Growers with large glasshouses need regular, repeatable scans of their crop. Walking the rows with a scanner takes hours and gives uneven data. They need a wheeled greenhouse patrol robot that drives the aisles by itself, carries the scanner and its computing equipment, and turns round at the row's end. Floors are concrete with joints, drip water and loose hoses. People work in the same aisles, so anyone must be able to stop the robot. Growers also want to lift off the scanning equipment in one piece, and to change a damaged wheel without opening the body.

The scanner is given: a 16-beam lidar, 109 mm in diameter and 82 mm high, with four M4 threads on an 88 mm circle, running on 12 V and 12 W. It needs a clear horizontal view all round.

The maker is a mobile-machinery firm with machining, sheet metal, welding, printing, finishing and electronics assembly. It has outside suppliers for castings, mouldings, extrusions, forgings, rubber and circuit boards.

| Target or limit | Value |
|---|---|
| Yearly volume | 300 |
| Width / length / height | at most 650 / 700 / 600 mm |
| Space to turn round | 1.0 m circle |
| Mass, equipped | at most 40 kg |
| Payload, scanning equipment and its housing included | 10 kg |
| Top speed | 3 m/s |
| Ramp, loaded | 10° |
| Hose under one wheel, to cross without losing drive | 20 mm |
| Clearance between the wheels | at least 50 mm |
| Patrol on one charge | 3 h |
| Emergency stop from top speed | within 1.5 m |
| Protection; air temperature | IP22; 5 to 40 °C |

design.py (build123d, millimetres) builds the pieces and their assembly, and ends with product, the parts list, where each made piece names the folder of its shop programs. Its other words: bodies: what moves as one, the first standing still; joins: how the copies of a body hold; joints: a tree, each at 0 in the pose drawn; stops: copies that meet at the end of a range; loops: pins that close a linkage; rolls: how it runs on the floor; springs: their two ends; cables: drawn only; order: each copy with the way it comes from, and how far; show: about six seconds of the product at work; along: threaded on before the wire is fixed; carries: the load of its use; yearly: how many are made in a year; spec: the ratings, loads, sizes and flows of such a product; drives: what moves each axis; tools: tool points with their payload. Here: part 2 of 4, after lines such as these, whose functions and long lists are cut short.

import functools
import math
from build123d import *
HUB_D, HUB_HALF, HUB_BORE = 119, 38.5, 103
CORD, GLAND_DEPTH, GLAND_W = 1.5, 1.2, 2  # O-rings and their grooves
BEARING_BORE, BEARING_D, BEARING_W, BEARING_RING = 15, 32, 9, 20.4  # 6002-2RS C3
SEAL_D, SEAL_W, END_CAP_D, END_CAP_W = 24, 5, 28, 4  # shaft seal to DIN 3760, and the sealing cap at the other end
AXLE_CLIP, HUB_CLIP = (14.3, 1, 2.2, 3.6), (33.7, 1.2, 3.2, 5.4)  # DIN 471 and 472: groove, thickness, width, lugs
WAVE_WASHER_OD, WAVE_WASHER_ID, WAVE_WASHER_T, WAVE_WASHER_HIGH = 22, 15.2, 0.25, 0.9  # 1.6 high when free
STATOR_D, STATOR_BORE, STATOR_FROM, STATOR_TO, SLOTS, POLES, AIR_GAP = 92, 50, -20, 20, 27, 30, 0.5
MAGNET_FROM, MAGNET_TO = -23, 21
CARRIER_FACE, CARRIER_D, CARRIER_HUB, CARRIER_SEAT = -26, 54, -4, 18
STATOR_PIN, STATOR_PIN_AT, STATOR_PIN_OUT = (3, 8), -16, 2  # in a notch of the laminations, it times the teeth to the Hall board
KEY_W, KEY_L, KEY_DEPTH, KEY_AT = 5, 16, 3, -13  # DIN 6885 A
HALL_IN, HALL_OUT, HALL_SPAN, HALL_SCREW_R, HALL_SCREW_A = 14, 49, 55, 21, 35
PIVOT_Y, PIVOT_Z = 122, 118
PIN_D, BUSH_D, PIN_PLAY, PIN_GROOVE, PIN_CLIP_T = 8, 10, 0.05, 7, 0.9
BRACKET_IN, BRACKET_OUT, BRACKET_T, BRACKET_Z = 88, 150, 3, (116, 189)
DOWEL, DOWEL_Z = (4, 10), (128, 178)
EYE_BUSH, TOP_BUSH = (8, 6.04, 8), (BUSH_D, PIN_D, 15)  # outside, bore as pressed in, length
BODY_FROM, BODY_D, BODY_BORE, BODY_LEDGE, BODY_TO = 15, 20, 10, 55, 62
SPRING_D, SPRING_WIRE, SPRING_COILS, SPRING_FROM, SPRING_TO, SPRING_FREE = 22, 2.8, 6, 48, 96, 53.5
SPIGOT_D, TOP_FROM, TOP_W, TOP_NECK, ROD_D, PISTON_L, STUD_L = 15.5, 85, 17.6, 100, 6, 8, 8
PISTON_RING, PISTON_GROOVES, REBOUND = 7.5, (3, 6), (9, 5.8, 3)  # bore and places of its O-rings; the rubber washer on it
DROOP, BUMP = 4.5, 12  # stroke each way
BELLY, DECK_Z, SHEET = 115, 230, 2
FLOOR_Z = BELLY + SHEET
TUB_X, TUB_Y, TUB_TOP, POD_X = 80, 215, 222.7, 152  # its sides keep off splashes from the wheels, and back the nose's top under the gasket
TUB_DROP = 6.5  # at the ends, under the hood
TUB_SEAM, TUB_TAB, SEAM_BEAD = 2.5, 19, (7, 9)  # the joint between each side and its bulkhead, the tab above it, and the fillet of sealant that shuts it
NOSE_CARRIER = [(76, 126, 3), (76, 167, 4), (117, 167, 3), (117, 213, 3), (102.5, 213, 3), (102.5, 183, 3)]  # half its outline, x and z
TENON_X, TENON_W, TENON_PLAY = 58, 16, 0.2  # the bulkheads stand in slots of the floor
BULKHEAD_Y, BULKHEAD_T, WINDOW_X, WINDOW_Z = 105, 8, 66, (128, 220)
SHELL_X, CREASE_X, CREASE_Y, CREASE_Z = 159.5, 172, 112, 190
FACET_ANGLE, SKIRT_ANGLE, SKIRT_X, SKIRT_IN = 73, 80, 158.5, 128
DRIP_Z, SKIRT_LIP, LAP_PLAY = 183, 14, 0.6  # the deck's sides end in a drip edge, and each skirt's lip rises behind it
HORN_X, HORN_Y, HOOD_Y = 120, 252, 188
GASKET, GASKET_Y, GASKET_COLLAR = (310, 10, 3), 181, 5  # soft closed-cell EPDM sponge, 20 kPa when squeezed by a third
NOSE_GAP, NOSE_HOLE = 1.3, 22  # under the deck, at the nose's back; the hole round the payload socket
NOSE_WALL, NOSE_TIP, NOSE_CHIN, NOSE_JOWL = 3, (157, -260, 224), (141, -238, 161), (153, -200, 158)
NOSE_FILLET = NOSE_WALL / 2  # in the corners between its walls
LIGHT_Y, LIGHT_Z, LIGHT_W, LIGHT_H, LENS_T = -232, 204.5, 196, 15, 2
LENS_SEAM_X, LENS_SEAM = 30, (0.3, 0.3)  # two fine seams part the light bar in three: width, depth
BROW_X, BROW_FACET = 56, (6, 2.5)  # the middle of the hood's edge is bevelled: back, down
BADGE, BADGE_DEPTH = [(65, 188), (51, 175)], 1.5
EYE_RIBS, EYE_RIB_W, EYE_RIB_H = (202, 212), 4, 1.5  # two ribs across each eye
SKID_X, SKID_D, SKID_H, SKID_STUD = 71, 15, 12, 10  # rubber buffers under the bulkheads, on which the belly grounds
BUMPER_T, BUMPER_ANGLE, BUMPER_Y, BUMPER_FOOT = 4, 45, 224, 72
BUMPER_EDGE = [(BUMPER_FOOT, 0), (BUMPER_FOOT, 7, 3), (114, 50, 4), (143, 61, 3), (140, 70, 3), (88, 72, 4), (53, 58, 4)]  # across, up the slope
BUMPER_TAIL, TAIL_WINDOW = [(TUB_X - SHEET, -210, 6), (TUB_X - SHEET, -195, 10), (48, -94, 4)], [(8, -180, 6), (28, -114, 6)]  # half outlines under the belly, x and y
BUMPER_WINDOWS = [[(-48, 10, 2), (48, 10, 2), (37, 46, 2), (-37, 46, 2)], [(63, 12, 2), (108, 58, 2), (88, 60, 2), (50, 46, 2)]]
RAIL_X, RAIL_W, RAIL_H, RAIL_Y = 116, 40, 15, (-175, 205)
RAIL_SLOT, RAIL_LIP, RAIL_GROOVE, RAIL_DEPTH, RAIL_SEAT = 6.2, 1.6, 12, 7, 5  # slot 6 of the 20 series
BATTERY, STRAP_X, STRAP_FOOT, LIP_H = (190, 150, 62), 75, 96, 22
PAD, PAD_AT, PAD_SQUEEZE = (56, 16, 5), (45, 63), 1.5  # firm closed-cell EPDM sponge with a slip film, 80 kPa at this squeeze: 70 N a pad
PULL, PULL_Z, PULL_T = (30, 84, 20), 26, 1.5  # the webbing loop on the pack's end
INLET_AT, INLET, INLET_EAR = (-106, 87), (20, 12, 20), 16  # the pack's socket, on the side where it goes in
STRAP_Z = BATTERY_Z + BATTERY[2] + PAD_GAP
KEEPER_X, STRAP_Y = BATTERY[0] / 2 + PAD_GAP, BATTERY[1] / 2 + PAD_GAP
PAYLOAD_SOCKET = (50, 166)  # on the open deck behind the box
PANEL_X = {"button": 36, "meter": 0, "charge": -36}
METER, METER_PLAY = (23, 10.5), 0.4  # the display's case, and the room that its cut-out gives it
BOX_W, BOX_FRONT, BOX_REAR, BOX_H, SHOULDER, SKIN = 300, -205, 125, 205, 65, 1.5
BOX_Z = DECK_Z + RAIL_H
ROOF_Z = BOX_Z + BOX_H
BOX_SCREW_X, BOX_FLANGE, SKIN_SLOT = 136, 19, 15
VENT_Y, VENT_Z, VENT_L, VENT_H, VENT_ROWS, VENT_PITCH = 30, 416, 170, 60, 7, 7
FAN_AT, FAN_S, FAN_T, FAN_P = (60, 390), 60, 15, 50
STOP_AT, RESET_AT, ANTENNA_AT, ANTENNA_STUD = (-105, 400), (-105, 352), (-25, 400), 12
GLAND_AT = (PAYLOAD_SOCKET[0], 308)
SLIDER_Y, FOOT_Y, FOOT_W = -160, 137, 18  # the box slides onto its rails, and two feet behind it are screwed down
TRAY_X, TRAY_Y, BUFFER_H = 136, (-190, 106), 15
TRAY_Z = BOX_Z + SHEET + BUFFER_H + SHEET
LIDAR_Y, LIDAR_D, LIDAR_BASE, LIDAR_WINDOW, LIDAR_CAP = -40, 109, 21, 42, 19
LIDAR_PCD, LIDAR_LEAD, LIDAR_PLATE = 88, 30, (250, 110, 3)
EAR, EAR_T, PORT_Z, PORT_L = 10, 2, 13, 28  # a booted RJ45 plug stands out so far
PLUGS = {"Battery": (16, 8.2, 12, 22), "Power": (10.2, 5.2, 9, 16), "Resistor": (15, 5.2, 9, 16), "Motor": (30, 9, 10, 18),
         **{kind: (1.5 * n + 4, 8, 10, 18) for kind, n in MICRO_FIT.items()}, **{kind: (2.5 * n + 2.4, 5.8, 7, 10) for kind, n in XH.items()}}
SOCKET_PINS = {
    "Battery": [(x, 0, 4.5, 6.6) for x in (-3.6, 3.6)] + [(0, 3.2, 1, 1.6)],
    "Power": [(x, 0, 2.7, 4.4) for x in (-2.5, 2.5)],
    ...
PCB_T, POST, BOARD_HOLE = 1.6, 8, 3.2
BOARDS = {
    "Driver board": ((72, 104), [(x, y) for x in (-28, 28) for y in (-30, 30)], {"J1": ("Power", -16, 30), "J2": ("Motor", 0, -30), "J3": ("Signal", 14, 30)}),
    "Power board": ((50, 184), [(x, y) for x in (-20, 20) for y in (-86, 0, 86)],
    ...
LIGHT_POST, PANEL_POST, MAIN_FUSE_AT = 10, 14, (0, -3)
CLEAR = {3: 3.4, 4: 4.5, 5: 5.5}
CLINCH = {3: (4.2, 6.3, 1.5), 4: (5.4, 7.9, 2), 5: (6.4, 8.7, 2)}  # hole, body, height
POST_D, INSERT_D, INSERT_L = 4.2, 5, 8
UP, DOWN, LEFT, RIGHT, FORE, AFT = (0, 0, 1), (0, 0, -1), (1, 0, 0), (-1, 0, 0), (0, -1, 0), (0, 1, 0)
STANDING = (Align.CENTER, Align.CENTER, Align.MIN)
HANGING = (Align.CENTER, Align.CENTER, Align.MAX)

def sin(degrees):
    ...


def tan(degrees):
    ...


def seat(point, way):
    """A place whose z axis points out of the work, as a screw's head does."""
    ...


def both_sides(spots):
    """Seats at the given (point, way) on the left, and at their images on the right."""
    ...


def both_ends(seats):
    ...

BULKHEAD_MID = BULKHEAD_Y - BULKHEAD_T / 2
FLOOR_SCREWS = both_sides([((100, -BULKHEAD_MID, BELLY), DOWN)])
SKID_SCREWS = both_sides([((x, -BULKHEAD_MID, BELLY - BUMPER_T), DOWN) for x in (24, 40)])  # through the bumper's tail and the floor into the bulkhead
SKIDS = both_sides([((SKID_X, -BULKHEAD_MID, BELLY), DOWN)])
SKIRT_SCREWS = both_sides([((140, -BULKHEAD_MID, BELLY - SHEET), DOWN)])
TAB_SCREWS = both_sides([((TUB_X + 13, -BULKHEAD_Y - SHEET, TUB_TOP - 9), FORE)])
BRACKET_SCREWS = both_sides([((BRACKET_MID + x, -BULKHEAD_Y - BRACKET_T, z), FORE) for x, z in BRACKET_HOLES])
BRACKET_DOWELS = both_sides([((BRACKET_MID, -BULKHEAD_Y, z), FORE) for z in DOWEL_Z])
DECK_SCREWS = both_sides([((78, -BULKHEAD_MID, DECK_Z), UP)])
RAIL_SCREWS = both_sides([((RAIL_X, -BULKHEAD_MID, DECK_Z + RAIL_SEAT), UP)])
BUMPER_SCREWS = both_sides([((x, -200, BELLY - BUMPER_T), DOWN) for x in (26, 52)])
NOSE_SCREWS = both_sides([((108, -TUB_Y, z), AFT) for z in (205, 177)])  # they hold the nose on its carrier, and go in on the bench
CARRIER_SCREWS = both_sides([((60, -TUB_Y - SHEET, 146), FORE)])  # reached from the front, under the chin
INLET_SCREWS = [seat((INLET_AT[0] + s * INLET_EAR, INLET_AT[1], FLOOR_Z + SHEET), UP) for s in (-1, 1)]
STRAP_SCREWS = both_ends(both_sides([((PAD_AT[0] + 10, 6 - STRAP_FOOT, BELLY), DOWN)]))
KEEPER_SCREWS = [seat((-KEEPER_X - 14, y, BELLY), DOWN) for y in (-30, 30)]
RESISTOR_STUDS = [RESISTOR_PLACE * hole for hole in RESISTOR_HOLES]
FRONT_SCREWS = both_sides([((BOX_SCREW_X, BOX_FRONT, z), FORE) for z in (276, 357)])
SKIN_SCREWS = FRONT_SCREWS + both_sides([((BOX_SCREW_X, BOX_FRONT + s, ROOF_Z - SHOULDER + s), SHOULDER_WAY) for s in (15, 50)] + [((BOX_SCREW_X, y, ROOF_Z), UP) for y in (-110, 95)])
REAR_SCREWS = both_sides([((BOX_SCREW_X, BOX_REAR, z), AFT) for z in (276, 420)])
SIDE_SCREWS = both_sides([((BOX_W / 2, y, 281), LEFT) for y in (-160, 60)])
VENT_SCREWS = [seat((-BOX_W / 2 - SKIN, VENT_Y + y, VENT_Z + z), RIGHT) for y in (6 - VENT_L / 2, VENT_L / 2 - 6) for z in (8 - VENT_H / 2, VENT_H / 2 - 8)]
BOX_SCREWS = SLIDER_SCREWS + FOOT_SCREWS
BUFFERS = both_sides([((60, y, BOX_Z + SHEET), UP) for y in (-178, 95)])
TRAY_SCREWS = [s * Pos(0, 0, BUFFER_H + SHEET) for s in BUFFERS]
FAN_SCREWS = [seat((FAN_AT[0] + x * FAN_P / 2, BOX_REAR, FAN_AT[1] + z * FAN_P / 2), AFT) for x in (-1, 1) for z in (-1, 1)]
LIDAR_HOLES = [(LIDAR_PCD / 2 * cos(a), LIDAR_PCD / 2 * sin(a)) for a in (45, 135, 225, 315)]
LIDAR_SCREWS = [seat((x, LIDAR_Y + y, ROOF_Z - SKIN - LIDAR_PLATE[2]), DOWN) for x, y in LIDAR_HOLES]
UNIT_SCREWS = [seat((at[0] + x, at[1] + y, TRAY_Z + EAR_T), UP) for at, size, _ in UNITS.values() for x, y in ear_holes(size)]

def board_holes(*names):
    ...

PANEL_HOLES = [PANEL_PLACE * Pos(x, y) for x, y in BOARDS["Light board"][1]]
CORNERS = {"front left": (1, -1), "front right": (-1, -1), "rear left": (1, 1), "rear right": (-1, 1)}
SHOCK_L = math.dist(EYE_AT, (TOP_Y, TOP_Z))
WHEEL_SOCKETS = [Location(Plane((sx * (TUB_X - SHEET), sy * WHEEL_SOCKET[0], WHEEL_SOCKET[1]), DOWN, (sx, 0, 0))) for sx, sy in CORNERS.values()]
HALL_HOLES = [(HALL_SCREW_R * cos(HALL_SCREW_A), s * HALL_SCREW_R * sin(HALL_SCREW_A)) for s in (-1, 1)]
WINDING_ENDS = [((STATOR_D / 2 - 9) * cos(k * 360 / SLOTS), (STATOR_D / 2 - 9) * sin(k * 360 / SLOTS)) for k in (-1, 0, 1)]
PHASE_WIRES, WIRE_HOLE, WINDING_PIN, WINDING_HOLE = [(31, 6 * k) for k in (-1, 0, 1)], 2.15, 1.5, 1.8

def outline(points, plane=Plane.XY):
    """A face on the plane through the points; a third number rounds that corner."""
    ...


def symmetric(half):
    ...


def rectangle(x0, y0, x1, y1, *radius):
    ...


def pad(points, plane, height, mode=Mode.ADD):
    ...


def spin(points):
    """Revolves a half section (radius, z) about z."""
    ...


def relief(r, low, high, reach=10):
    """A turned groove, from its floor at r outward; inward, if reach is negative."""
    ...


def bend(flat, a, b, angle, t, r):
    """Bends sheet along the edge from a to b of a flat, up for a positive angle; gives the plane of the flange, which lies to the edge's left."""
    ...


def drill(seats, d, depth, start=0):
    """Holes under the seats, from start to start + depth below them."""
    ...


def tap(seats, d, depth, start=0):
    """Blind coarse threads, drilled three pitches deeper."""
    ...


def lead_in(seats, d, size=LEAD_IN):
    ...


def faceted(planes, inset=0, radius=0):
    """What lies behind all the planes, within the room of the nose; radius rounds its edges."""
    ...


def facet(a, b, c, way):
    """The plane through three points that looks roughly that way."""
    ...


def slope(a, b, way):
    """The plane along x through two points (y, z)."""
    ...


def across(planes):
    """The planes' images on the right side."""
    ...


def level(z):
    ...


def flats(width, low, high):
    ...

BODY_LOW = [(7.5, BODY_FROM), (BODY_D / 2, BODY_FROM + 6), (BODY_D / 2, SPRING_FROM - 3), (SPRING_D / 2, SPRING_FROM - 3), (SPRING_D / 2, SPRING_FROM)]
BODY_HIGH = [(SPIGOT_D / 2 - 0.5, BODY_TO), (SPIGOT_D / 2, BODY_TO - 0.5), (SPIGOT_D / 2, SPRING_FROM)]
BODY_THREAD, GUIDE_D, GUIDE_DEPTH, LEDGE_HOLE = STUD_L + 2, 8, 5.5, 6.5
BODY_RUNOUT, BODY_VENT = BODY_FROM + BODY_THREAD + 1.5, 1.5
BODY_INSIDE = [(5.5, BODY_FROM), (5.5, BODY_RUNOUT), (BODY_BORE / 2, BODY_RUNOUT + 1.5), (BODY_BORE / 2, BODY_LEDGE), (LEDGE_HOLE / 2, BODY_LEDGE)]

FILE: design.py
GUIDE_SEAT = [(GUIDE_D / 2 + 0.4, BODY_TO), (GUIDE_D / 2, BODY_TO - 0.4), (GUIDE_D / 2, BODY_TO - GUIDE_DEPTH), (LEDGE_HOLE / 2, BODY_TO - GUIDE_DEPTH)]
VENT_SEAT = seat((0, BODY_D / 2, BODY_RUNOUT - 1), AFT)


def make_shock_body():
    with BuildPart() as body:
        spin(BODY_LOW + BODY_HIGH[::-1] + GUIDE_SEAT + BODY_INSIDE[::-1])
        drill([seat((0, 0, BODY_FROM), DOWN)], 12, BODY_THREAD)
        drill([VENT_SEAT], BODY_VENT, BODY_D / 2)  # it vents the room under the piston
    return body.part


PISTON_TOP = BODY_LEDGE - DROOP - REBOUND[2]
PISTON_FOOT = PISTON_TOP - PISTON_L
ROD_R, PISTON_R, ROD_SLOT = ROD_D / 2 - 0.02, BODY_BORE / 2 - 0.15, 1.5
ROD_RELIEF = (1.9, TOP_FROM, TOP_FROM + 2)
ROD_OUTSIDE = [(1.9, TOP_FROM + STUD_L), (2.5, TOP_FROM + STUD_L - 0.6), (2.5, TOP_FROM), (ROD_R, TOP_FROM), (ROD_R, PISTON_TOP), (PISTON_R, PISTON_TOP), (PISTON_R, PISTON_FOOT)]
RING_GROOVES = [(BODY_BORE / 2 - GLAND_DEPTH, PISTON_FOOT + z - GLAND_W / 2, PISTON_FOOT + z + GLAND_W / 2) for z in PISTON_GROOVES]


def make_shock_rod():
    """A friction damper: two O-rings, squeezed by a fifth in damping grease, drag with about 14 N, and keep the piston off the bore."""
    with BuildPart() as rod:
        spin([(0, TOP_FROM + STUD_L)] + ROD_OUTSIDE + [(0, PISTON_FOOT)])
        for groove in (ROD_RELIEF, *RING_GROOVES):
            relief(*groove)
        with Locations((0, 0, PISTON_FOOT)):  # a screwdriver holds the rod while the top is screwed on
            Box(BODY_BORE, ROD_SLOT, ROD_SLOT, align=STANDING, mode=Mode.SUBTRACT)
    return rod.part


TOP_END, TOP_ROUND = SHOCK_L + 9, 6
TOP_OUTSIDE = [(SPIGOT_D / 2 - 1, TOP_FROM), (SPIGOT_D / 2, TOP_FROM + 1), (SPIGOT_D / 2, SPRING_TO), (SPRING_D / 2, SPRING_TO)]


def make_shock_top():
    with BuildPart() as top:
        spin([(0, TOP_FROM)] + TOP_OUTSIDE + [(SPRING_D / 2, TOP_END, TOP_ROUND), (0, TOP_END)])
        flats(TOP_W, TOP_NECK, TOP_END)
        mouths = both_sides([((TOP_W / 2, 0, SHOCK_L), LEFT)])
        drill(mouths[:1], TOP_BUSH[0], TOP_W)
        lead_in(mouths, TOP_BUSH[0])
        tap([seat((0, 0, TOP_FROM), DOWN)], 5, STUD_L + 2)
    return top.part


def make_tube(d, bore, length):
    with BuildPart() as tube:
        Cylinder(d / 2, length, align=STANDING)
        Hole(bore / 2)
    return tube.part


BUMP_AT = BODY_TO + 1 + BUMP
BUMP_D, BUMP_BORE = 14, 5.8


def make_spring():
    # The coil is drawn as the tube that it fills
    return make_tube(SPRING_D, SPRING_D - 2 * SPRING_WIRE, SPRING_TO - SPRING_FROM)


def make_bump_stop():
    return make_tube(BUMP_D, BUMP_BORE, TOP_FROM - BUMP_AT)


def make_rebound_stop():
    return make_tube(*REBOUND)


# ================================================================ frame
def make_tub():
    """A cross-shaped floor, folded up into a bay for the drivers at each end."""
    x, y, start, high = TUB_X - 2 * SHEET, TUB_Y - 2 * SHEET, BULKHEAD_Y + TUB_SEAM, TUB_TOP - BELLY - 2 * SHEET
    quarter = [(POD_X, BULKHEAD_Y, 3), (x - 3, BULKHEAD_Y, 1), (x - 3, start, 1), (x, start), (x, y - 3), (x - 3, y - 3), (x - 3, y)]
    tab, floor = TUB_TAB, level(BELLY)
    with BuildPart() as tub:
        pad(symmetric([(p[0], -p[1], *p[2:]) for p in reversed(quarter)] + quarter), floor, SHEET)
        for sx, sy in CORNERS.values():
            ends = [(sx * x, sy * start), (sx * x, sy * (y - 3))]
            hand, middle = -sx * sy, (start + y - 3) / 2
            wall = bend(floor, *ends[::hand], 90, SHEET, SHEET)
            root = BULKHEAD_Y + 2 * SHEET
            shape = [(start, 0), (y - 3, 0), (y - 3, 3), (y + 1.5, 3), (y + 1.5, high - TUB_DROP), (HOOD_Y + 2, high), (root, high), (root, high - tab), (root + 3, high - tab), (root + 3, high - tab - 3), (start, high - tab - 3)]
            pad([(hand * (u - middle), v) for u, v in shape], wall, SHEET)
            ear = bend(wall, *[(hand * (root - middle), v) for v in (high - tab, high)][::hand], -90, SHEET, SHEET)
            pad([(-tab / 2, 0), (tab / 2, 0), (tab / 2, 18, 3), (-tab / 2, 18, 3)], ear, SHEET)
        for s in (1, -1):
            wall = bend(floor, (s * (3 - x), s * y), (s * (x - 3), s * y), 90, SHEET, SHEET)
            pad(symmetric([(x - 3, 0), (x - 3, 3), (TUB_X, 3), (TUB_X, high - TUB_DROP, 3), (52, high - TUB_DROP), (52, high - TUB_DROP - 23, 3)]), wall, SHEET)
        drill(both_ends(FLOOR_SCREWS + SKIDS + SKIRT_SCREWS + TAB_SCREWS) + STRAP_SCREWS + KEEPER_SCREWS, CLEAR[4], 2 * SHEET)
        drill(both_ends(SKID_SCREWS), CLEAR[4], SHEET, BUMPER_T)
        with BuildSketch(floor):
            with GridLocations(2 * TENON_X, 2 * BULKHEAD_MID, 2, 2):
                Rectangle(TENON_W + 2 * TENON_PLAY, BULKHEAD_T + 2 * TENON_PLAY)
        extrude(amount=SHEET, mode=Mode.SUBTRACT)
        drill(both_ends(CARRIER_SCREWS), CLINCH[4][0], SHEET, SHEET)
        drill(both_ends(BUMPER_SCREWS), CLINCH[5][0], SHEET, BUMPER_T)
        drill(INLET_SCREWS, CLINCH[4][0], SHEET, SHEET)
        drill(WHEEL_SOCKETS, 16.2, SHEET, -SHEET)
        drill(board_holes("Driver board", "Power board", "Light board") + PANEL_HOLES, POST_D, PANEL_POST)
    return tub.part


BULKHEAD_THREADS = [(FLOOR_SCREWS + SKIDS, 4, 13, SHEET), (SKID_SCREWS, 4, 13, BUMPER_T + SHEET), (SKIRT_SCREWS, 4, 12, 2 * SHEET),
                    (DECK_SCREWS, 4, 12, SHEET), (RAIL_SCREWS, 4, 12, RAIL_SEAT + SHEET)]  # seats, size, depth, grip
BULKHEAD_THROUGH = [(TAB_SCREWS, 4, SHEET), (BRACKET_SCREWS, 5, BRACKET_T)]


def make_bulkhead():
    face = Plane.XZ.offset(BULKHEAD_Y - BULKHEAD_T)
    with BuildPart() as bulkhead:
        pad(symmetric([(POD_X + 2, FLOOR_Z, 3), (CREASE_X - 4, DRIP_Z, 4), (SHELL_X - 5, DECK_Z - SHEET, 4)]), face, BULKHEAD_T)
        for x in (-TENON_X, TENON_X):
            pad(rectangle(x - TENON_W / 2, BELLY + 0.2, x + TENON_W / 2, FLOOR_Z), face, BULKHEAD_T)
        pad(rectangle(-WINDOW_X, WINDOW_Z[0], WINDOW_X, WINDOW_Z[1], 6), face, BULKHEAD_T, Mode.SUBTRACT)
        for seats, d, depth, grip in BULKHEAD_THREADS:
            tap(seats, d, depth, grip)
        for seats, d, grip in BULKHEAD_THROUGH:
            drill(seats, d, BULKHEAD_T, grip)
        drill(BRACKET_DOWELS, DOWEL[0], BULKHEAD_T)
    return bulkhead.part


SEAM_FROM, SEAM_TO = BELLY + 2 * SHEET, TUB_TOP - TUB_TAB


def make_seam_bead():
    """Sealant in the joint between a side of the tub and its bulkhead, with a fillet toward the wheel. The bend's relief below it stays open as a drain."""
    with BuildPart() as bead:
        pad([(-SHEET, 0), (-SHEET, -TUB_SEAM), (0, -TUB_SEAM), (0, -SEAM_BEAD[1]), (SEAM_BEAD[0], 0)], Plane.XY, SEAM_TO - SEAM_FROM)
    return bead.part


def make_nose_carrier():
    """It lies on the tub's end wall, and its two arms reach past the light to the nose's bosses."""
    with BuildPart() as carrier:
        pad(symmetric(NOSE_CARRIER), Plane.XZ.offset(TUB_Y), SHEET)
        drill(CARRIER_SCREWS, CLEAR[4], SHEET)
        drill(NOSE_SCREWS, CLEAR[4] + 0.3, SHEET)  # room for the moulding's shrinkage
    return carrier.part


def make_strap():
    """A clamp over the battery, which also carries the controller. Four screws from under the belly draw it 3 down onto the floor, and its pads then press with 280 N,
    ten times the pack's weight. With these screws slackened by five turns and the keeper off, the pack slides out to the right."""
    y, top, tongue, end = STRAP_Y - SHEET, level(STRAP_Z), 30, KEEPER_X - SHEET
    leg, out = STRAP_Z - FLOOR_Z - 3 * SHEET, STRAP_FOOT - y - 3 * SHEET
    with BuildPart() as strap:
        pad([(-STRAP_X, y), (-STRAP_X, -y), (STRAP_X, -y), (STRAP_X, -tongue, 3), (end, -tongue), (end, tongue), (STRAP_X, tongue, 3), (STRAP_X, y)], top, SHEET)
        pad([(-tongue, 0), (tongue, 0), (tongue, LIP_H, 3), (-tongue, LIP_H, 3)], bend(top, (end, tongue), (end, -tongue), -90, SHEET, SHEET), SHEET)
        for s in (1, -1):
            side = bend(top, (-s * STRAP_X, s * y), (s * STRAP_X, s * y), -90, SHEET, SHEET)
            pad(rectangle(-STRAP_X, 0, STRAP_X, leg), side, SHEET)
            pad([(-STRAP_X, 0), (STRAP_X, 0), (STRAP_X, out, 3), (-STRAP_X, out, 3)], bend(side, (-STRAP_X, leg), (STRAP_X, leg), 90, SHEET, SHEET), SHEET)
        drill(STRAP_SCREWS, CLINCH[4][0], SHEET, SHEET)
        drill(board_holes("Control board"), POST_D, POST)
    return strap.part


def make_keeper():
    """Presses the battery against the strap's lip, between two pads; its screws are reached from under the belly."""
    x, half, foot = -KEEPER_X - 2 * SHEET, 40, level(FLOOR_Z)
    with BuildPart() as keeper:
        pad([(x, -half), (x, half), (x - 19, half, 3), (x - 19, -half, 3)], foot, SHEET)
        pad([(-half, 0), (half, 0), (half, LIP_H, 3), (-half, LIP_H, 3)], bend(foot, (x, half), (x, -half), 90, SHEET, SHEET), SHEET)
        drill(KEEPER_SCREWS, CLINCH[4][0], SHEET, SHEET)
    return keeper.part


def make_battery_pad():
    with BuildPart() as foam:
        with BuildSketch():
            RectangleRounded(*PAD[:2], 4)
        extrude(amount=PAD[2])
    return foam.part


def make_bumper():
    """A skid plate with three windows, rising in front of the nose. Its tail lies under the tub's side walls, runs back to the bulkhead, and bears 90 N m;
    the blade folds at 45 N m, so a hard knock bends the bumper and spares the tub."""
    r, foot = 5, level(BELLY - BUMPER_T)
    y = BUMPER_Y - (r + BUMPER_T) * tan(BUMPER_ANGLE / 2)
    with BuildPart() as bumper:
        pad(symmetric([(BUMPER_FOOT, -y)] + BUMPER_TAIL), foot, BUMPER_T)
        pad(symmetric(TAIL_WINDOW), foot, BUMPER_T, Mode.SUBTRACT)
        blade = bend(foot, (BUMPER_FOOT, -y), (-BUMPER_FOOT, -y), BUMPER_ANGLE, BUMPER_T, r)
        pad(symmetric(BUMPER_EDGE), blade, BUMPER_T)
        middle, side = BUMPER_WINDOWS
        for window in (middle, side, [(-u, v, k) for u, v, k in side]):
            pad(window, blade, BUMPER_T, Mode.SUBTRACT)
        drill(BUMPER_SCREWS, CLEAR[5], BUMPER_T)
        drill(SKID_SCREWS, CLEAR[4], BUMPER_T)
    return bumper.part


# ================================================================ shell
def make_deck():
    """The pale top, with a horn over each brow and the upper facet of each side."""
    setback, top, tip = 2 * SHEET * tan(FACET_ANGLE / 2), level(DECK_Z - SHEET), HORN_Y - 6
    x, drop = SHELL_X - setback, (DECK_Z - DRIP_Z) / sin(FACET_ANGLE) - setback
    quarter = [(x, tip), (x - 5, HORN_Y), (HORN_X, HORN_Y, 3), (HORN_X - 4, HOOD_Y, 5)]
    with BuildPart() as deck:
        pad(symmetric([(p[0], -p[1], *p[2:]) for p in reversed(quarter)] + quarter), top, SHEET)
        for s in (1, -1):
            side = bend(top, (s * x, s * tip), (s * x, -s * tip), -FACET_ANGLE, SHEET, SHEET)
            pad(symmetric([(tip, 0), (tip, 6), (CREASE_Y, drop)]), side, SHEET)
        drill(both_ends(DECK_SCREWS), CLEAR[4], SHEET)
        drill(both_ends(RAIL_SCREWS), CLEAR[4], SHEET, RAIL_SEAT)
        drill([Pos(*PAYLOAD_SOCKET, DECK_Z)], 16.2, SHEET)  # M16 panel socket
        drill(RESISTOR_STUDS, 4, SHEET)
    return deck.part


def make_deck_gasket():
    """It shuts the seam between deck and nose over the whole width, and its eye is the collar of the nose's hole."""
    with BuildPart() as gasket:
        with BuildSketch():
            with Locations((0, GASKET_Y)):
                RectangleRounded(*GASKET[:2], 2)
            with Locations(PAYLOAD_SOCKET):
                Circle(NOSE_HOLE / 2 + GASKET_COLLAR)
                Circle(NOSE_HOLE / 2, mode=Mode.SUBTRACT)
        extrude(amount=GASKET[2])
    return gasket.part


def make_skirt():
    """The lower facet of a side, screwed under the tub. The left one covers the fuses, the right one the battery."""
    knee, lip_x = 180 - SKIRT_ANGLE - FACET_ANGLE, SHELL_X + (DECK_Z - BELLY + SHEET) / tan(FACET_ANGLE) - (SHEET + LAP_PLAY) / sin(FACET_ANGLE)
    setback, foot, half = 2 * SHEET * tan(SKIRT_ANGLE / 2), level(BELLY - SHEET), CREASE_Y - 0.5
    x, rise = SKIRT_X - setback, (lip_x - SKIRT_X) * sin(FACET_ANGLE) / sin(knee) - setback - 2 * SHEET * tan(knee / 2)
    lip = BULKHEAD_Y - 0.5
    with BuildPart() as skirt:
        pad([(x, -half), (x, half), (SKIRT_IN, half - 3, 3), (SKIRT_IN, 3 - half, 3)], foot, SHEET)
        side = bend(foot, (x, half), (x, -half), SKIRT_ANGLE, SHEET, SHEET)
        pad(symmetric([(half, 0), (half, rise - 1), (lip, rise - 1), (lip, rise)]), side, SHEET)
        pad(symmetric([(lip, 0), (lip, SKIRT_LIP, 3)]), bend(side, (-lip, rise), (lip, rise), knee, SHEET, SHEET), SHEET)
        drill(both_ends(SKIRT_SCREWS), CLEAR[4], SHEET)
    return skirt.part


NOSE_BACK, NOSE_TOP = -BULKHEAD_Y - 0.5, DECK_Z - SHEET - NOSE_GAP  # it runs under deck and skirts, and a push lands it on the bulkhead
NOSE_HOLE_AT, BROW_Z = Pos(-PAYLOAD_SOCKET[0], -PAYLOAD_SOCKET[1], NOSE_TOP), LIGHT_Z + 12.5


def nose_facets():
    """The hull's facets, those of the hood, the light's recess and the two eyes, which are sunk into it, and those of the eyes' ribs. All are drawn along y."""
    crease, heel = (CREASE_X - 3, NOSE_BACK, CREASE_Z), (SKIRT_X - 2, NOSE_BACK, PIVOT_Z)
    eave = (crease[0] - (NOSE_TOP - CREASE_Z) / tan(FACET_ANGLE), NOSE_BACK, NOSE_TOP)
    sides = [facet(NOSE_TIP, crease, heel, LEFT), facet(NOSE_TIP, NOSE_CHIN, NOSE_JOWL, LEFT), facet(crease, eave, (eave[0] - 1.7, NOSE_TIP[1], NOSE_TOP), LEFT)]
    hull = sides + across(sides) + [slope(NOSE_TIP[1:], NOSE_CHIN[1:], FORE), slope((NOSE_BACK, NOSE_TOP), (NOSE_TIP[1], NOSE_TOP - 1.7), UP)]
    x, brow = LIGHT_W / 2 + 3, BROW_Z
    ledge = slope((LIGHT_Y, LIGHT_Z - 9.5), (-250, LIGHT_Z - 12.5), DOWN)
    bank = [facet((x, LIGHT_Y, brow), (x + 18, LIGHT_Y, brow + 11), (x + 1.5, -260, brow), LEFT)]
    hood = bank + across(bank) + [slope((LIGHT_Y, brow), (-HOOD_Y, NOSE_TOP), DOWN)]
    jamb = [facet((x, LIGHT_Y, 0), (x, LIGHT_Y, 1), (x + 3, -260, 0), LEFT)]
    light = jamb + across(jamb) + [ledge, Plane((0, LIGHT_Y, 0), z_dir=AFT)]
    inner, outer = (x - 1, LIGHT_Y), (150, -249)
    back, cheek = facet((*inner, 0), (*inner, 1), (*outer, 0), AFT), facet((145, -249, 193), (152.5, -258, 222), (143.5, -239, 193), LEFT)
    eye = [ledge, back, cheek, slope((-260, 222.4), (LIGHT_Y, 221.8), UP), facet((x + 7.3, -260, brow), (x + 25.3, -260, brow + 11), (x + 8.3, LIGHT_Y, brow), RIGHT),
           Plane((x - 6, 0, 0), z_dir=RIGHT), light[-1]]
    flank = lambda z, s: facet((*inner, z + s * EYE_RIB_W / 2), (*outer, z + s * EYE_RIB_W / 2), (inner[0], LIGHT_Y - EYE_RIB_H, z + s * EYE_RIB_W / 4), (0, 0, s))
    crest, start = Plane(back.offset(-EYE_RIB_H).origin, z_dir=-back.z_dir), facet((x + 4, LIGHT_Y, 0), (x + 4, LIGHT_Y, 1), (x + 18, -260, 0), RIGHT)
    ribs = [[flank(z, 1), flank(z, -1), crest, start, back.offset(1), cheek.offset(1)] for z in EYE_RIBS]
    return hull, [hood, light, eye, across(eye)], ribs + [across(rib) for rib in ribs]


@functools.cache
def nose_body():
    """The nose as one solid, and the room inside it. The room, the light's recess and the eyes are rounded where two walls meet."""
    hull, hollows, ribs = nose_facets()
    hood, *pockets = hollows
    with BuildPart() as body:
        add(faceted(hull))
        add([faceted(hood)] + [faceted(planes, radius=NOSE_FILLET) for planes in pockets], mode=Mode.SUBTRACT)
        add([faceted(planes) for planes in ribs])
        arch = [(-270, NOSE_CHIN[2] + 2.5), NOSE_JOWL[1:], (-CREASE_Y - 6, PIVOT_Z + 1), (NOSE_BACK, PIVOT_Z), (NOSE_BACK, 240), (-270, 240)]
        pad(arch, Plane.YZ.offset(-200), 400, Mode.INTERSECT)
        face = hull[-2]
        front = Plane(face.origin - Vector(face.origin.X, 0, 0), LEFT, face.z_dir)
        (wide, high), (narrow, low) = [(x, (z - NOSE_TIP[2]) / front.y_dir.Z) for x, z in BADGE]
        sunk = [outline(symmetric([(wide - k, high - 1.5 * k), (narrow - k / 2, low + k)]), front.offset(-k)) for k in (0, BADGE_DEPTH)]
        loft(sunk, ruled=True, mode=Mode.SUBTRACT)
        back, down = BROW_FACET
        ends = [facet((BROW_X, LIGHT_Y, 0), (BROW_X, LIGHT_Y, 1), (BROW_X - back, LIGHT_Y + back, 0), LEFT)]
        bevel = slope((LIGHT_Y, BROW_Z - down), (LIGHT_Y + back, BROW_Z + back * (NOSE_TOP - BROW_Z) / (-HOOD_Y - LIGHT_Y)), DOWN)
        add(faceted(ends + across(ends) + [bevel, Plane((0, LIGHT_Y - 1, 0), z_dir=FORE)]), mode=Mode.SUBTRACT)
    with BuildPart() as room:
        add(faceted(hull, NOSE_WALL + NOSE_FILLET))
        for planes in hollows:
            add(faceted(planes, -NOSE_WALL - NOSE_FILLET), mode=Mode.SUBTRACT)
        offset(amount=NOSE_FILLET, kind=Kind.ARC)
    return body.part, room.part


@functools.cache
def nose_moulding():
    """The same moulding closes both ends; the tail shows the control panel in the light's window."""
    body, room = nose_body()
    with BuildPart() as bosses:
        with Locations(*[s * Pos(0, 0, -SHEET) for s in NOSE_SCREWS]):
            Cone(INSERT_D + 0.5, INSERT_D, 40, align=HANGING)
            Cone(1.8, 2.3, 40, align=HANGING, mode=Mode.SUBTRACT)
            Cylinder(INSERT_D / 2, INSERT_L + 1, align=HANGING, mode=Mode.SUBTRACT)
        add(room, mode=Mode.INTERSECT)
    with BuildPart() as nose:
        add(body)
        add(room, mode=Mode.SUBTRACT)
        add(bosses.part)
        pad(rectangle(-LIGHT_W / 2, LIGHT_Z - LIGHT_H / 2, LIGHT_W / 2, LIGHT_Z + LIGHT_H / 2, 2), Plane.XZ.offset(-LIGHT_Y - NOSE_WALL), NOSE_WALL, Mode.SUBTRACT)
    return nose.part


def make_nose():
    with BuildPart() as nose:
        add(nose_moulding())
        drill([NOSE_HOLE_AT], NOSE_HOLE, 2 * NOSE_WALL)  # for the payload socket; the gasket's eye seals it to the deck, which is shut over the front one
    return nose.part


def make_lens():
    with BuildPart() as lens:
        pad(rectangle(-LIGHT_W / 2 - 3, -LIGHT_H / 2 - 1.5, LIGHT_W / 2 + 3, LIGHT_H / 2 + 1.5, 1), Plane.XY, LENS_T)
        with Locations((-LENS_SEAM_X, 0, LENS_T), (LENS_SEAM_X, 0, LENS_T)):
            Box(LENS_SEAM[0], LIGHT_H, LENS_SEAM[1], align=HANGING, mode=Mode.SUBTRACT)
    return lens.part


def make_control_panel():
    """Its lower edge is folded back, so that it bears the push of the charger's plug."""
    half, low, high = LIGHT_W / 2 + 3, -13, LIGHT_H / 2 + 1.5
    with BuildPart() as panel:
        pad([(-half, low), (half, low), (half, high, 1), (-half, high, 1)], Plane.XY, SHEET)
        pad([(-half, 0), (half, 0), (half, 7, 2), (-half, 7, 2)], bend(Plane.XY, (half, low), (-half, low), -90, SHEET, SHEET), SHEET)
        top = lambda x: Pos(x, 0, SHEET)
        drill([top(x) for x, _ in BOARDS["Light board"][1]], CLEAR[3], SHEET)
        drill([top(PANEL_X["button"])], 12.2, SHEET)
        drill([top(PANEL_X["charge"])], 10.2, SHEET)  # M8 panel socket
        with Locations(top(PANEL_X["meter"])):
            Box(METER[0] + METER_PLAY, METER[1] + METER_PLAY, 2 * SHEET, mode=Mode.SUBTRACT)
    return panel.part


RAIL_SECTION = symmetric([(RAIL_GROOVE / 2 - 2.5, RAIL_H - RAIL_DEPTH), (RAIL_GROOVE / 2, RAIL_H - RAIL_DEPTH + 2.5), (RAIL_GROOVE / 2, RAIL_H - RAIL_LIP, 0.4), (RAIL_SLOT / 2, RAIL_H - RAIL_LIP),
                          (RAIL_SLOT / 2, RAIL_H, 0.4), (RAIL_W / 2, RAIL_H, 1.5), (RAIL_W / 2, 0, 1.5)][::-1])
RAIL_PORT, RAIL_PORT_X, RAIL_CBORE = 6, 14.5, 8


def make_rail():
    with BuildPart() as rail:
        pad(RAIL_SECTION, Plane.XZ.offset(-RAIL_Y[1]), RAIL_Y[1] - RAIL_Y[0])
        drill([seat((s * RAIL_PORT_X, RAIL_Y[1], RAIL_H / 2), AFT) for s in (-1, 1)], RAIL_PORT, RAIL_Y[1] - RAIL_Y[0])
        screws = [Pos(0, s * BULKHEAD_MID, RAIL_SEAT) for s in (-1, 1)]
        drill(screws, CLEAR[4], RAIL_SEAT)
        drill(screws, RAIL_CBORE, RAIL_H, -RAIL_H)
    return rail.part


# ================================================================ equipment box
def make_box_floor():
    x, floor, (front, rear) = BOX_W / 2 - SKIN - 2 * SHEET, level(BOX_Z), (BOX_FRONT + 4, BOX_REAR - 4)
    half = (rear - front) / 2 - 20
    middle, toe = (front + rear) / 2, FOOT_Y + FOOT_W / 2
    foot = [(RAIL_X + FOOT_W / 2, rear, 2), (RAIL_X + FOOT_W / 2, toe, 4), (RAIL_X - FOOT_W / 2, toe, 4), (RAIL_X - FOOT_W / 2, rear, 2)]
    with BuildPart() as plate:
        pad(symmetric([(x - 3, front, 2), (x - 3, middle - half), (x, middle - half), (x, middle + half), (x - 3, middle + half), (x - 3, rear, 2)] + foot), floor, SHEET)
        for s in (1, -1):
            side = bend(floor, (s * x, middle + s * half), (s * x, middle - s * half), 90, SHEET, SHEET)
            pad([(-half, 0), (half, 0), (half, 42, 4), (-half, 42, 4)], side, SHEET)
        drill(SIDE_SCREWS, CLINCH[4][0], SHEET, SKIN)
        drill(BOX_SCREWS, CLEAR[5], SHEET)
        drill(BUFFERS, CLINCH[4][0], SHEET)
    return plate.part


@functools.cache
def box_side():
    """The right side, with flanges for the skin and the rear panel."""
    inset, gap, face = 3 * SKIN, 2, Plane.YZ.offset(-BOX_W / 2)
    front, rear, top, k = BOX_FRONT + inset, BOX_REAR - inset, ROOF_Z - inset, inset * tan(22.5)
    knee, eave, g = ROOF_Z - SHOULDER - k, BOX_FRONT + SHOULDER + k, gap * sin(45)
    edges = [((front, BOX_Z), (front, knee - gap)), ((front + g, knee + g), (eave - g, top - g)), ((eave + gap, top), (rear - gap, top)), ((rear, top - gap), (rear, BOX_Z))]
    with BuildPart() as side:
        pad([p for edge in edges for p in edge], face, SKIN)
        for a, b in edges:
            half = math.dist(a, b) / 2
            pad([(-half, 0), (half, 0), (half, BOX_FLANGE, 3), (-half, BOX_FLANGE, 3)], bend(face, a, b, 90, SKIN, SKIN), SKIN)
        drill(SKIN_SCREWS + REAR_SCREWS, CLINCH[4][0], SKIN, SKIN)
        drill(SIDE_SCREWS, CLEAR[4], SKIN)
    return side.part


def make_box_left():
    with BuildPart() as side:
        mirror(box_side(), Plane.YZ)
    return side.part


VENT_OPEN = (VENT_L - 30, VENT_H - 14)

def make_box_right():
    with BuildPart() as side:
        add(box_side())
        pad(rectangle(VENT_Y - VENT_OPEN[0] / 2, VENT_Z - VENT_OPEN[1] / 2, VENT_Y + VENT_OPEN[0] / 2, VENT_Z + VENT_OPEN[1] / 2, 3), Plane.YZ.offset(-BOX_W / 2), SKIN, Mode.SUBTRACT)
        drill(VENT_SCREWS, CLINCH[3][0], SKIN, SKIN)
    return side.part


def make_vent():
    with BuildPart() as vent:
        with BuildSketch(Plane.YZ.offset(-BOX_W / 2)):
            with Locations((VENT_Y, VENT_Z)):
                RectangleRounded(VENT_L, VENT_H, 3)
                with GridLocations(VENT_OPEN[0] / 2 + 2, VENT_PITCH, 2, VENT_ROWS):
                    SlotOverall(VENT_OPEN[0] / 2 - 2, 3, mode=Mode.SUBTRACT)
        extrude(amount=-SKIN)
        drill(VENT_SCREWS, CLEAR[3], SKIN)
    return vent.part


FILTER_T = 5


def make_filter():
    with BuildPart() as mat:
        with BuildSketch():
            RectangleRounded(VENT_OPEN[0] + 10, VENT_OPEN[1] + 12, 3)
        extrude(amount=FILTER_T)
    return mat.part


def make_box_skin():
    """Front, shoulder and roof in one sheet."""
    r, half, roof = 2, BOX_W / 2, level(ROOF_Z - SKIN)
    setback = (r + SKIN) * tan(22.5)
    eave, slant = BOX_FRONT + SHOULDER + setback, SHOULDER / sin(45) - 2 * setback
    with BuildPart() as skin:
        pad(rectangle(-half, eave, half, BOX_REAR), roof, SKIN)
        shoulder = bend(roof, (half, eave), (-half, eave), -45, SKIN, r)
        pad(rectangle(-half, 0, half, slant), shoulder, SKIN)
        front = bend(shoulder, (-half, slant), (half, slant), -45, SKIN, r)
        pad(rectangle(-half, 0, half, BOX_H - SHOULDER - setback), front, SKIN)
        drill(SKIN_SCREWS, CLEAR[4], SKIN)
        with BuildSketch(Plane.XZ.offset(-BOX_FRONT)):
            with Locations(*[(s.position.X, s.position.Z) for s in FRONT_SCREWS]):
                SlotOverall(SKIN_SLOT, CLEAR[4], rotation=90)
        extrude(amount=-SKIN, mode=Mode.SUBTRACT)
        drill(LIDAR_SCREWS, CLEAR[4], SKIN, LIDAR_PLATE[2])
        drill([Pos(0, LIDAR_Y + LIDAR_LEAD, ROOF_Z)], 16, SKIN)
        drill([FRONT_STOP_PLACE], 22.3, SKIN)  # 22 mm pilot device
    return skin.part


def make_rear_panel():
    with BuildPart() as panel:
        with BuildSketch(Plane.XZ.offset(-BOX_REAR)):
            add(outline(rectangle(-BOX_W / 2, BOX_Z, BOX_W / 2, ROOF_Z - SKIN - 0.3, 1)))
            for row in range(-3, 4):  # the fan's grille
                with Locations((FAN_AT[0], FAN_AT[1] + 7 * row)):
                    SlotOverall(56 - 2 * row**2, 4, mode=Mode.SUBTRACT)
            with Locations(STOP_AT):
                Circle(22.3 / 2, mode=Mode.SUBTRACT)  # 22 mm pilot device
            with Locations(ANTENNA_AT, RESET_AT, GLAND_AT):
                Circle(12.3 / 2, mode=Mode.SUBTRACT)
            with Locations((-RAIL_X, BOX_Z), (RAIL_X, BOX_Z)):  # the floor's feet pass under it
                Rectangle(FOOT_W + 1, 2 * SHEET + 1, mode=Mode.SUBTRACT)
        extrude(amount=SKIN)
        drill(REAR_SCREWS + FAN_SCREWS, CLEAR[4], SKIN)
    return panel.part


def make_lidar_plate():
    with BuildPart() as plate:
        with BuildSketch():
            RectangleRounded(*LIDAR_PLATE[:2], 10)
            with Locations(*LIDAR_HOLES):
                Circle(CLEAR[4] / 2, mode=Mode.SUBTRACT)
            with Locations((0, LIDAR_LEAD)):
                Circle(8, mode=Mode.SUBTRACT)
            with GridLocations(170, 0, 2, 1):
                RectangleRounded(50, 70, 10, mode=Mode.SUBTRACT)
        extrude(amount=LIDAR_PLATE[2])
    return plate.part


def make_tray():
    with BuildPart() as tray:
        pad(rectangle(-TRAY_X, TRAY_Y[0], TRAY_X, TRAY_Y[1], 6), level(TRAY_Z - SHEET), SHEET)
        drill(TRAY_SCREWS, CLEAR[4], SHEET)
        drill(UNIT_SCREWS, CLINCH[3][0], SHEET, EAR_T)
        drill(board_holes("Fuse board"), POST_D, POST)
    return tray.part


# ================================================================ circuit boards, bare
def plain_board(name):
    size, holes, sockets = BOARDS[name]
    with BuildPart() as board:
        with BuildSketch():
            RectangleRounded(*size, 2)
            with Locations(*holes):
                Circle(BOARD_HOLE / 2, mode=Mode.SUBTRACT)
            for kind, x, y in sockets.values():
                for dx, dy, hole, _ in SOCKET_PINS[kind]:
                    with Locations((x + dx, y + dy)):
                        Circle(hole / 2, mode=Mode.SUBTRACT)
        extrude(amount=PCB_T)
    return board.part


def make_driver_board():
    return plain_board("Driver board")


def make_power_board():
    with BuildPart() as board:
        add(plain_board("Power board"))
        drill([Pos(*MAIN_FUSE_AT, PCB_T)], 2.4, PCB_T)  # for the peg of the main fuse's holder
    return board.part


def make_control_board():
    return plain_board("Control board")


def make_light_board():
    return plain_board("Light board")


def make_fuse_board():
    return plain_board("Fuse board")


def make_hall_board():
    with BuildPart() as board:
        with BuildSketch() as shape:
            Circle(HALL_OUT)
            add(outline(rectangle(HALL_IN - 2, -HALL_OUT * sin(HALL_SPAN) + 10, HALL_OUT + 1, HALL_OUT * sin(HALL_SPAN) - 10)), mode=Mode.INTERSECT)
            fillet(shape.vertices(), 2)
            with Locations(*HALL_HOLES):
                Circle(BOARD_HOLE / 2, mode=Mode.SUBTRACT)
            with Locations(*WINDING_ENDS):
                Circle(WINDING_HOLE / 2, mode=Mode.SUBTRACT)
            with Locations(*PHASE_WIRES):
                Circle(WIRE_HOLE / 2, mode=Mode.SUBTRACT)
        extrude(amount=PCB_T)
    return board.part


# ================================================================ bought parts
# They have their outer and mounting sizes; contacts, knurls, balls and the turns of windings are left out
HEADS = {"ISO4762": {4: (7, 4, 3), 5: (8.5, 5, 4)}, "ISO7380": {3: (5.7, 1.65, 2), 4: (7.6, 2.2, 2.5), 5: (9.5, 2.75, 3)}}  # diameter, height, key


@functools.cache
def make_screw(kind, d, length):
    head, high, key = HEADS[kind][d]
    top = [(head / 2, high - 0.4), (head / 2 - 0.4, high)] if kind == "ISO4762" else [(head / 2, 0.15 * high), (0.42 * head, 0.6 * high), (0.27 * head, high)]
    with BuildPart() as screw:
        spin([(0, -length), (0.38 * d, -length), (d / 2, 0.12 * d - length), (d / 2, 0), (head / 2, 0)] + top + [(0, high)])
        with BuildSketch(level(high)):
            RegularPolygon(key / 2, 6, major_radius=False)
        extrude(amount=-0.6 * high, mode=Mode.SUBTRACT)
    return screw.part


def make_nut(af, d, high):
    with BuildPart() as nut:
        with BuildSketch():
            RegularPolygon(af / 2, 6, major_radius=False)
            Circle(d / 2, mode=Mode.SUBTRACT)
        extrude(amount=high)
    return nut.part


@functools.cache
def make_clinch_nut(d):
    shank, body, high = CLINCH[d]
    with BuildPart() as nut:
        spin([(d / 2, -0.9), (shank / 2, -0.9), (shank / 2, 0), (body / 2, 0), (body / 2, high), (d / 2, high)])
    return nut.part


def make_insert():
    # Drawn at the size of its hole; the knurl stands 0.3 beyond it
    with BuildPart() as insert:
        Cylinder(INSERT_D / 2, INSERT_L, align=HANGING)
        Hole(2)
    return insert.part


def make_hammer_nut():
    with BuildPart() as nut:
        pad(symmetric([(4, -3.1), (5, -2.1), (5, 0), (2.9, 0), (2.9, 1.3)]), Plane.XZ.offset(-2.9), 5.8)
        Hole(2.5)
    return nut.part


def make_slider():
    """Its neck is a tenth higher than the rail's lips, so it slides."""
    neck = RAIL_LIP + 0.1
    with BuildPart() as slider:
        pad(symmetric([(3.5, -6), (5.5, -4), (5.5, -neck), (3, -neck), (3, 0)]), Plane.XZ.offset(-10), 20)
        pad(symmetric([(2, -10), (5.5, -7), (5.5, 7), (2, 10)]), level(-6), 6, Mode.INTERSECT)
        Hole(2.5)
    return slider.part


def make_dowel(d, length):
    with BuildPart() as dowel:
        Cylinder(d / 2, length, align=STANDING)
        chamfer(dowel.edges().filter_by(GeomType.CIRCLE), d / 10)
    return dowel.part


def make_o_ring(bore):
    with BuildPart() as ring:
        Torus((bore + CORD) / 2, CORD / 2)
    return ring.part


def make_axle_clip():
    groove, t, width, lug = AXLE_CLIP
    r = groove / 2
    with BuildPart() as clip:
        with BuildSketch():
            with Locations((0, 0.2 * width)):  # it thins toward its lugs
                Circle(r + 0.8 * width)
            add(outline(rectangle(-5, -r - lug, 5, 0)))
            Circle(r + lug, mode=Mode.INTERSECT)
            Circle(r, mode=Mode.SUBTRACT)
            add(outline(rectangle(-1.6, -r - lug, 1.6, 0)), mode=Mode.SUBTRACT)
            with Locations((-3.3, -8.4), (3.3, -8.4)):
                Circle(0.85, mode=Mode.SUBTRACT)
        extrude(amount=t)
    return clip.part


def make_hub_clip():
    groove, t, width, lug = HUB_CLIP
    r = groove / 2
    with BuildPart() as clip:
        with BuildSketch():
            Circle(r)
            with Locations((0, -0.2 * width)):
                Circle(r - 0.8 * width, mode=Mode.SUBTRACT)
            add(outline(rectangle(-8.5, -r, 8.5, lug - r)))
            Circle(r, mode=Mode.INTERSECT)
            add(outline(rectangle(-3.3, -r, 3.3, 0)), mode=Mode.SUBTRACT)
            with Locations((-5.6, -13.4), (5.6, -13.4)):
                Circle(1.25, mode=Mode.SUBTRACT)
        extrude(amount=t)
    return clip.part


def make_shaft_seal():
    """The lip is drawn free; the garter spring is left out."""
    r, out = BEARING_BORE / 2, SEAL_D / 2 + 0.1
    with BuildPart() as seal:
        spin([(out - 0.4, 0), (out, 0.5), (out, SEAL_W), (out - 1.2, SEAL_W), (out - 1.2, 1.4), (r + 1.6, 1.4), (r + 1.6, SEAL_W - 0.4), (r + 0.7, SEAL_W - 0.4),
              (r - 0.2, SEAL_W - 1.4), (r + 0.8, 1.4), (r + 0.8, 0)])
    return seal.part


def make_end_cap():
    r = END_CAP_D / 2 + 0.1
    with BuildPart() as cap:
        spin([(r - 0.4, 0), (r, 0.6), (r, END_CAP_W, 0.5), (0, END_CAP_W), (0, END_CAP_W - 1.2), (r - 1.5, END_CAP_W - 1.2), (r - 1.5, 0)])
    return cap.part


def make_shoulder_screw():
    with BuildPart() as screw:
        spin([(0, -9.5), (2, -9.5), (2.5, -9), (2.5, -2.4), (1.93, -2.4), (1.93, 0), (2.99, 0), (2.99, 16), (5, 16), (5, 20), (4.5, 20.5), (0, 20.5)])
        with BuildSketch(level(20.5)):
            RegularPolygon(1.5, 6, major_radius=False)
        extrude(amount=-2.4, mode=Mode.SUBTRACT)
    return screw.part


def make_e_clip():
    with BuildPart() as clip:
        with BuildSketch():
            Circle(7)
            Circle(PIN_GROOVE / 2, mode=Mode.SUBTRACT)
            add(outline([(0, -2.9), (2.5, -2.9), (8, -5), (8, 5), (2.5, 2.9), (0, 2.9)]), mode=Mode.SUBTRACT)
        extrude(amount=PIN_CLIP_T)
    return clip.part


def wave_washer_helper(radius):
    turns = [math.radians(10 * i) for i in range(36)]
    wave = (WAVE_WASHER_HIGH - WAVE_WASHER_T) / 2
    return Edge.make_spline([(radius * math.cos(a), radius * math.sin(a), wave + wave * math.cos(3 * a)) for a in turns], periodic=True)


def make_wave_washer_washer():
    with BuildPart() as washer:
        sheet = Face.make_surface_from_curves(wave_washer_helper(WAVE_WASHER_ID / 2), wave_washer_helper(WAVE_WASHER_OD / 2))  # the waved underside
        extrude(sheet, amount=WAVE_WASHER_T, dir=(0, 0, 1))
    return washer.part


def raceway(r, low, high):
    middle = BEARING_W / 2
    return [(r, low), (r, middle - 1.5), (r - 1.2, middle, 1.5), (r, middle + 1.5), (r, high)]


def make_inner_ring():
    with BuildPart() as ring:
        spin([(BEARING_BORE / 2, BEARING_W), (BEARING_BORE / 2, 0)] + raceway(BEARING_RING / 2, 0, BEARING_W))
    return ring.part


def make_outer_ring():
    """With the balls, and the two seals that lie below its faces."""
    land, low, high = BEARING_D / 2 - 2, 0.3, BEARING_W - 0.3
    with BuildPart() as ring:
        spin([(land, high), (land, BEARING_W), (BEARING_D / 2, BEARING_W), (BEARING_D / 2, 0), (land, 0), (land, low)] + raceway(BEARING_RING / 2 + 0.1, low, high))
    return ring.part


def make_key():
    with BuildPart() as key:
        with BuildSketch():
            SlotOverall(KEY_L, KEY_W)
        extrude(amount=KEY_W)
    return key.part


def make_bush(bore, d, length, flange):
    with BuildPart() as bush:
        spin([(bore / 2, 1 - length), (d / 2 - 0.3, 1 - length), (d / 2, 1.6 - length), (d / 2, 0), (flange / 2, 0), (flange / 2, 1), (bore / 2 + 0.3, 1), (bore / 2, 0.7)])
    return bush.part


def make_buffer():
    with BuildPart() as buffer:
        spin([(0, -6), (2, -6), (2, 0), (7.5, 0), (7.5, BUFFER_H), (2, BUFFER_H), (2, BUFFER_H - 5), (0, BUFFER_H - 5)])
    return buffer.part


def make_skid():
    with BuildPart() as skid:
        spin([(0, -SKID_STUD), (2, -SKID_STUD), (2, 0), (SKID_D / 2, 0), (SKID_D / 2, SKID_H, 6), (0, SKID_H)])
    return skid.part


def make_stator():
    """27 wound teeth on a laminated ring; the three phases end in pins that pass through the Hall board."""
    stack, middle, r = STATOR_TO - STATOR_FROM, (STATOR_FROM + STATOR_TO) / 2, STATOR_D / 2
    with BuildPart() as stator:
        with BuildSketch(level(STATOR_FROM)):
            Circle(r)
            Circle(r - 2, mode=Mode.SUBTRACT)
            with PolarLocations(r - 1, SLOTS, 180 / SLOTS):
                Rectangle(4, 2, mode=Mode.SUBTRACT)
            with PolarLocations(r - 9, SLOTS):
                Rectangle(16, 4)
            Circle(STATOR_BORE / 2 + 5)
            Circle(STATOR_BORE / 2, mode=Mode.SUBTRACT)
            with Locations((0, STATOR_BORE / 2)):
                Rectangle(STATOR_PIN[0] + 0.04, 2 * STATOR_PIN_OUT + 0.6, mode=Mode.SUBTRACT)
        extrude(amount=stack)
        with Locations((0, 0, middle)):
            with PolarLocations(r - 9, SLOTS):
                Box(12, 6.8, stack + 9)
        with Locations((0, 0, CARRIER_FACE - PCB_T - 1)):
            with Locations(*WINDING_ENDS):
                Cylinder(WINDING_PIN / 2, PCB_T + 3, align=STANDING)
    return stator.part


def make_magnet_ring():
    inner, length = STATOR_D / 2 + AIR_GAP, MAGNET_TO - MAGNET_FROM
    with BuildPart() as ring:
        with BuildSketch(level(MAGNET_FROM)):
            Circle(HUB_BORE / 2 - 0.03)
            Circle(inner, mode=Mode.SUBTRACT)
            with PolarLocations(inner, POLES):
                Rectangle(5, 1, mode=Mode.SUBTRACT)
        extrude(amount=length)
    return ring.part


def make_lidar_base():
    r = LIDAR_D / 2
    with BuildPart() as base:
        spin([(0, 0), (r, 0, 1), (r, LIDAR_BASE), (r - 4, LIDAR_BASE), (r - 4, 12), (20, 12), (20, 20), (5, 20), (5, LIDAR_BASE + LIDAR_WINDOW + 4), (0, LIDAR_BASE + LIDAR_WINDOW + 4)])
        drill([seat((x, y, 0), DOWN) for x, y in LIDAR_HOLES], 4, 9)
        with Locations((0, LIDAR_LEAD, 0)):
            Cylinder(6, 12, align=HANGING)
    return base.part


def make_lidar_cap():
    r = LIDAR_D / 2
    with BuildPart() as cap:
        spin([(0, LIDAR_CAP), (r, LIDAR_CAP, 5), (r, 0), (r - 4, 0), (r - 4, LIDAR_CAP - 4), (0, LIDAR_CAP - 4)])
    return cap.part


def make_lidar_head():
    """The turning head: motor rotor, laser and receiver boards, and their two lenses."""
    with BuildPart() as head:
        spin([(5.1, 20.2), (46, 20.2), (46, 24), (15, 24), (15, 64), (5.1, 64)])
        pad(rectangle(-32, -34, 32, -14, 4), level(24), 34)
        with Locations(*[seat((x, -34, 42), FORE) for x in (-16, 16)]):
            Cylinder(11, 4, align=STANDING)
        with Locations((-22, 22, 24), (22, 22, 24)):
            Box(4, 26, 38, align=STANDING)
    return head.part


def make_battery():
    with BuildPart() as pack:
        Box(*BATTERY, align=STANDING)
        fillet(pack.edges(), 3)
        with BuildSketch(level(PULL_Z)):
            with Locations((-BATTERY[0] / 2, 0)):
                RectangleRounded(2 * PULL[0], PULL[1], 12)
                RectangleRounded(2 * (PULL[0] - PULL_T), PULL[1] - 2 * PULL_T, 12 - PULL_T, mode=Mode.SUBTRACT)
        extrude(amount=PULL[2])
    return pack.part


def make_battery_inlet():
    """An XT60i socket, a little tight on its plug, in a holder with two ears; its lead leaves at one end."""
    length, width, high, _ = PLUGS["Battery"]
    with BuildPart() as inlet:
        add(make_block(INLET))
        add(make_block((2 * INLET_EAR + 10, INLET[1], SHEET)))
        drill([Pos(s * INLET_EAR, 0, SHEET) for s in (-1, 1)], CLEAR[4], SHEET)
        pad(keyed(length - 1.64, width - 1.64), level(INLET[2] - high + 2), high, Mode.SUBTRACT)
    return inlet.part
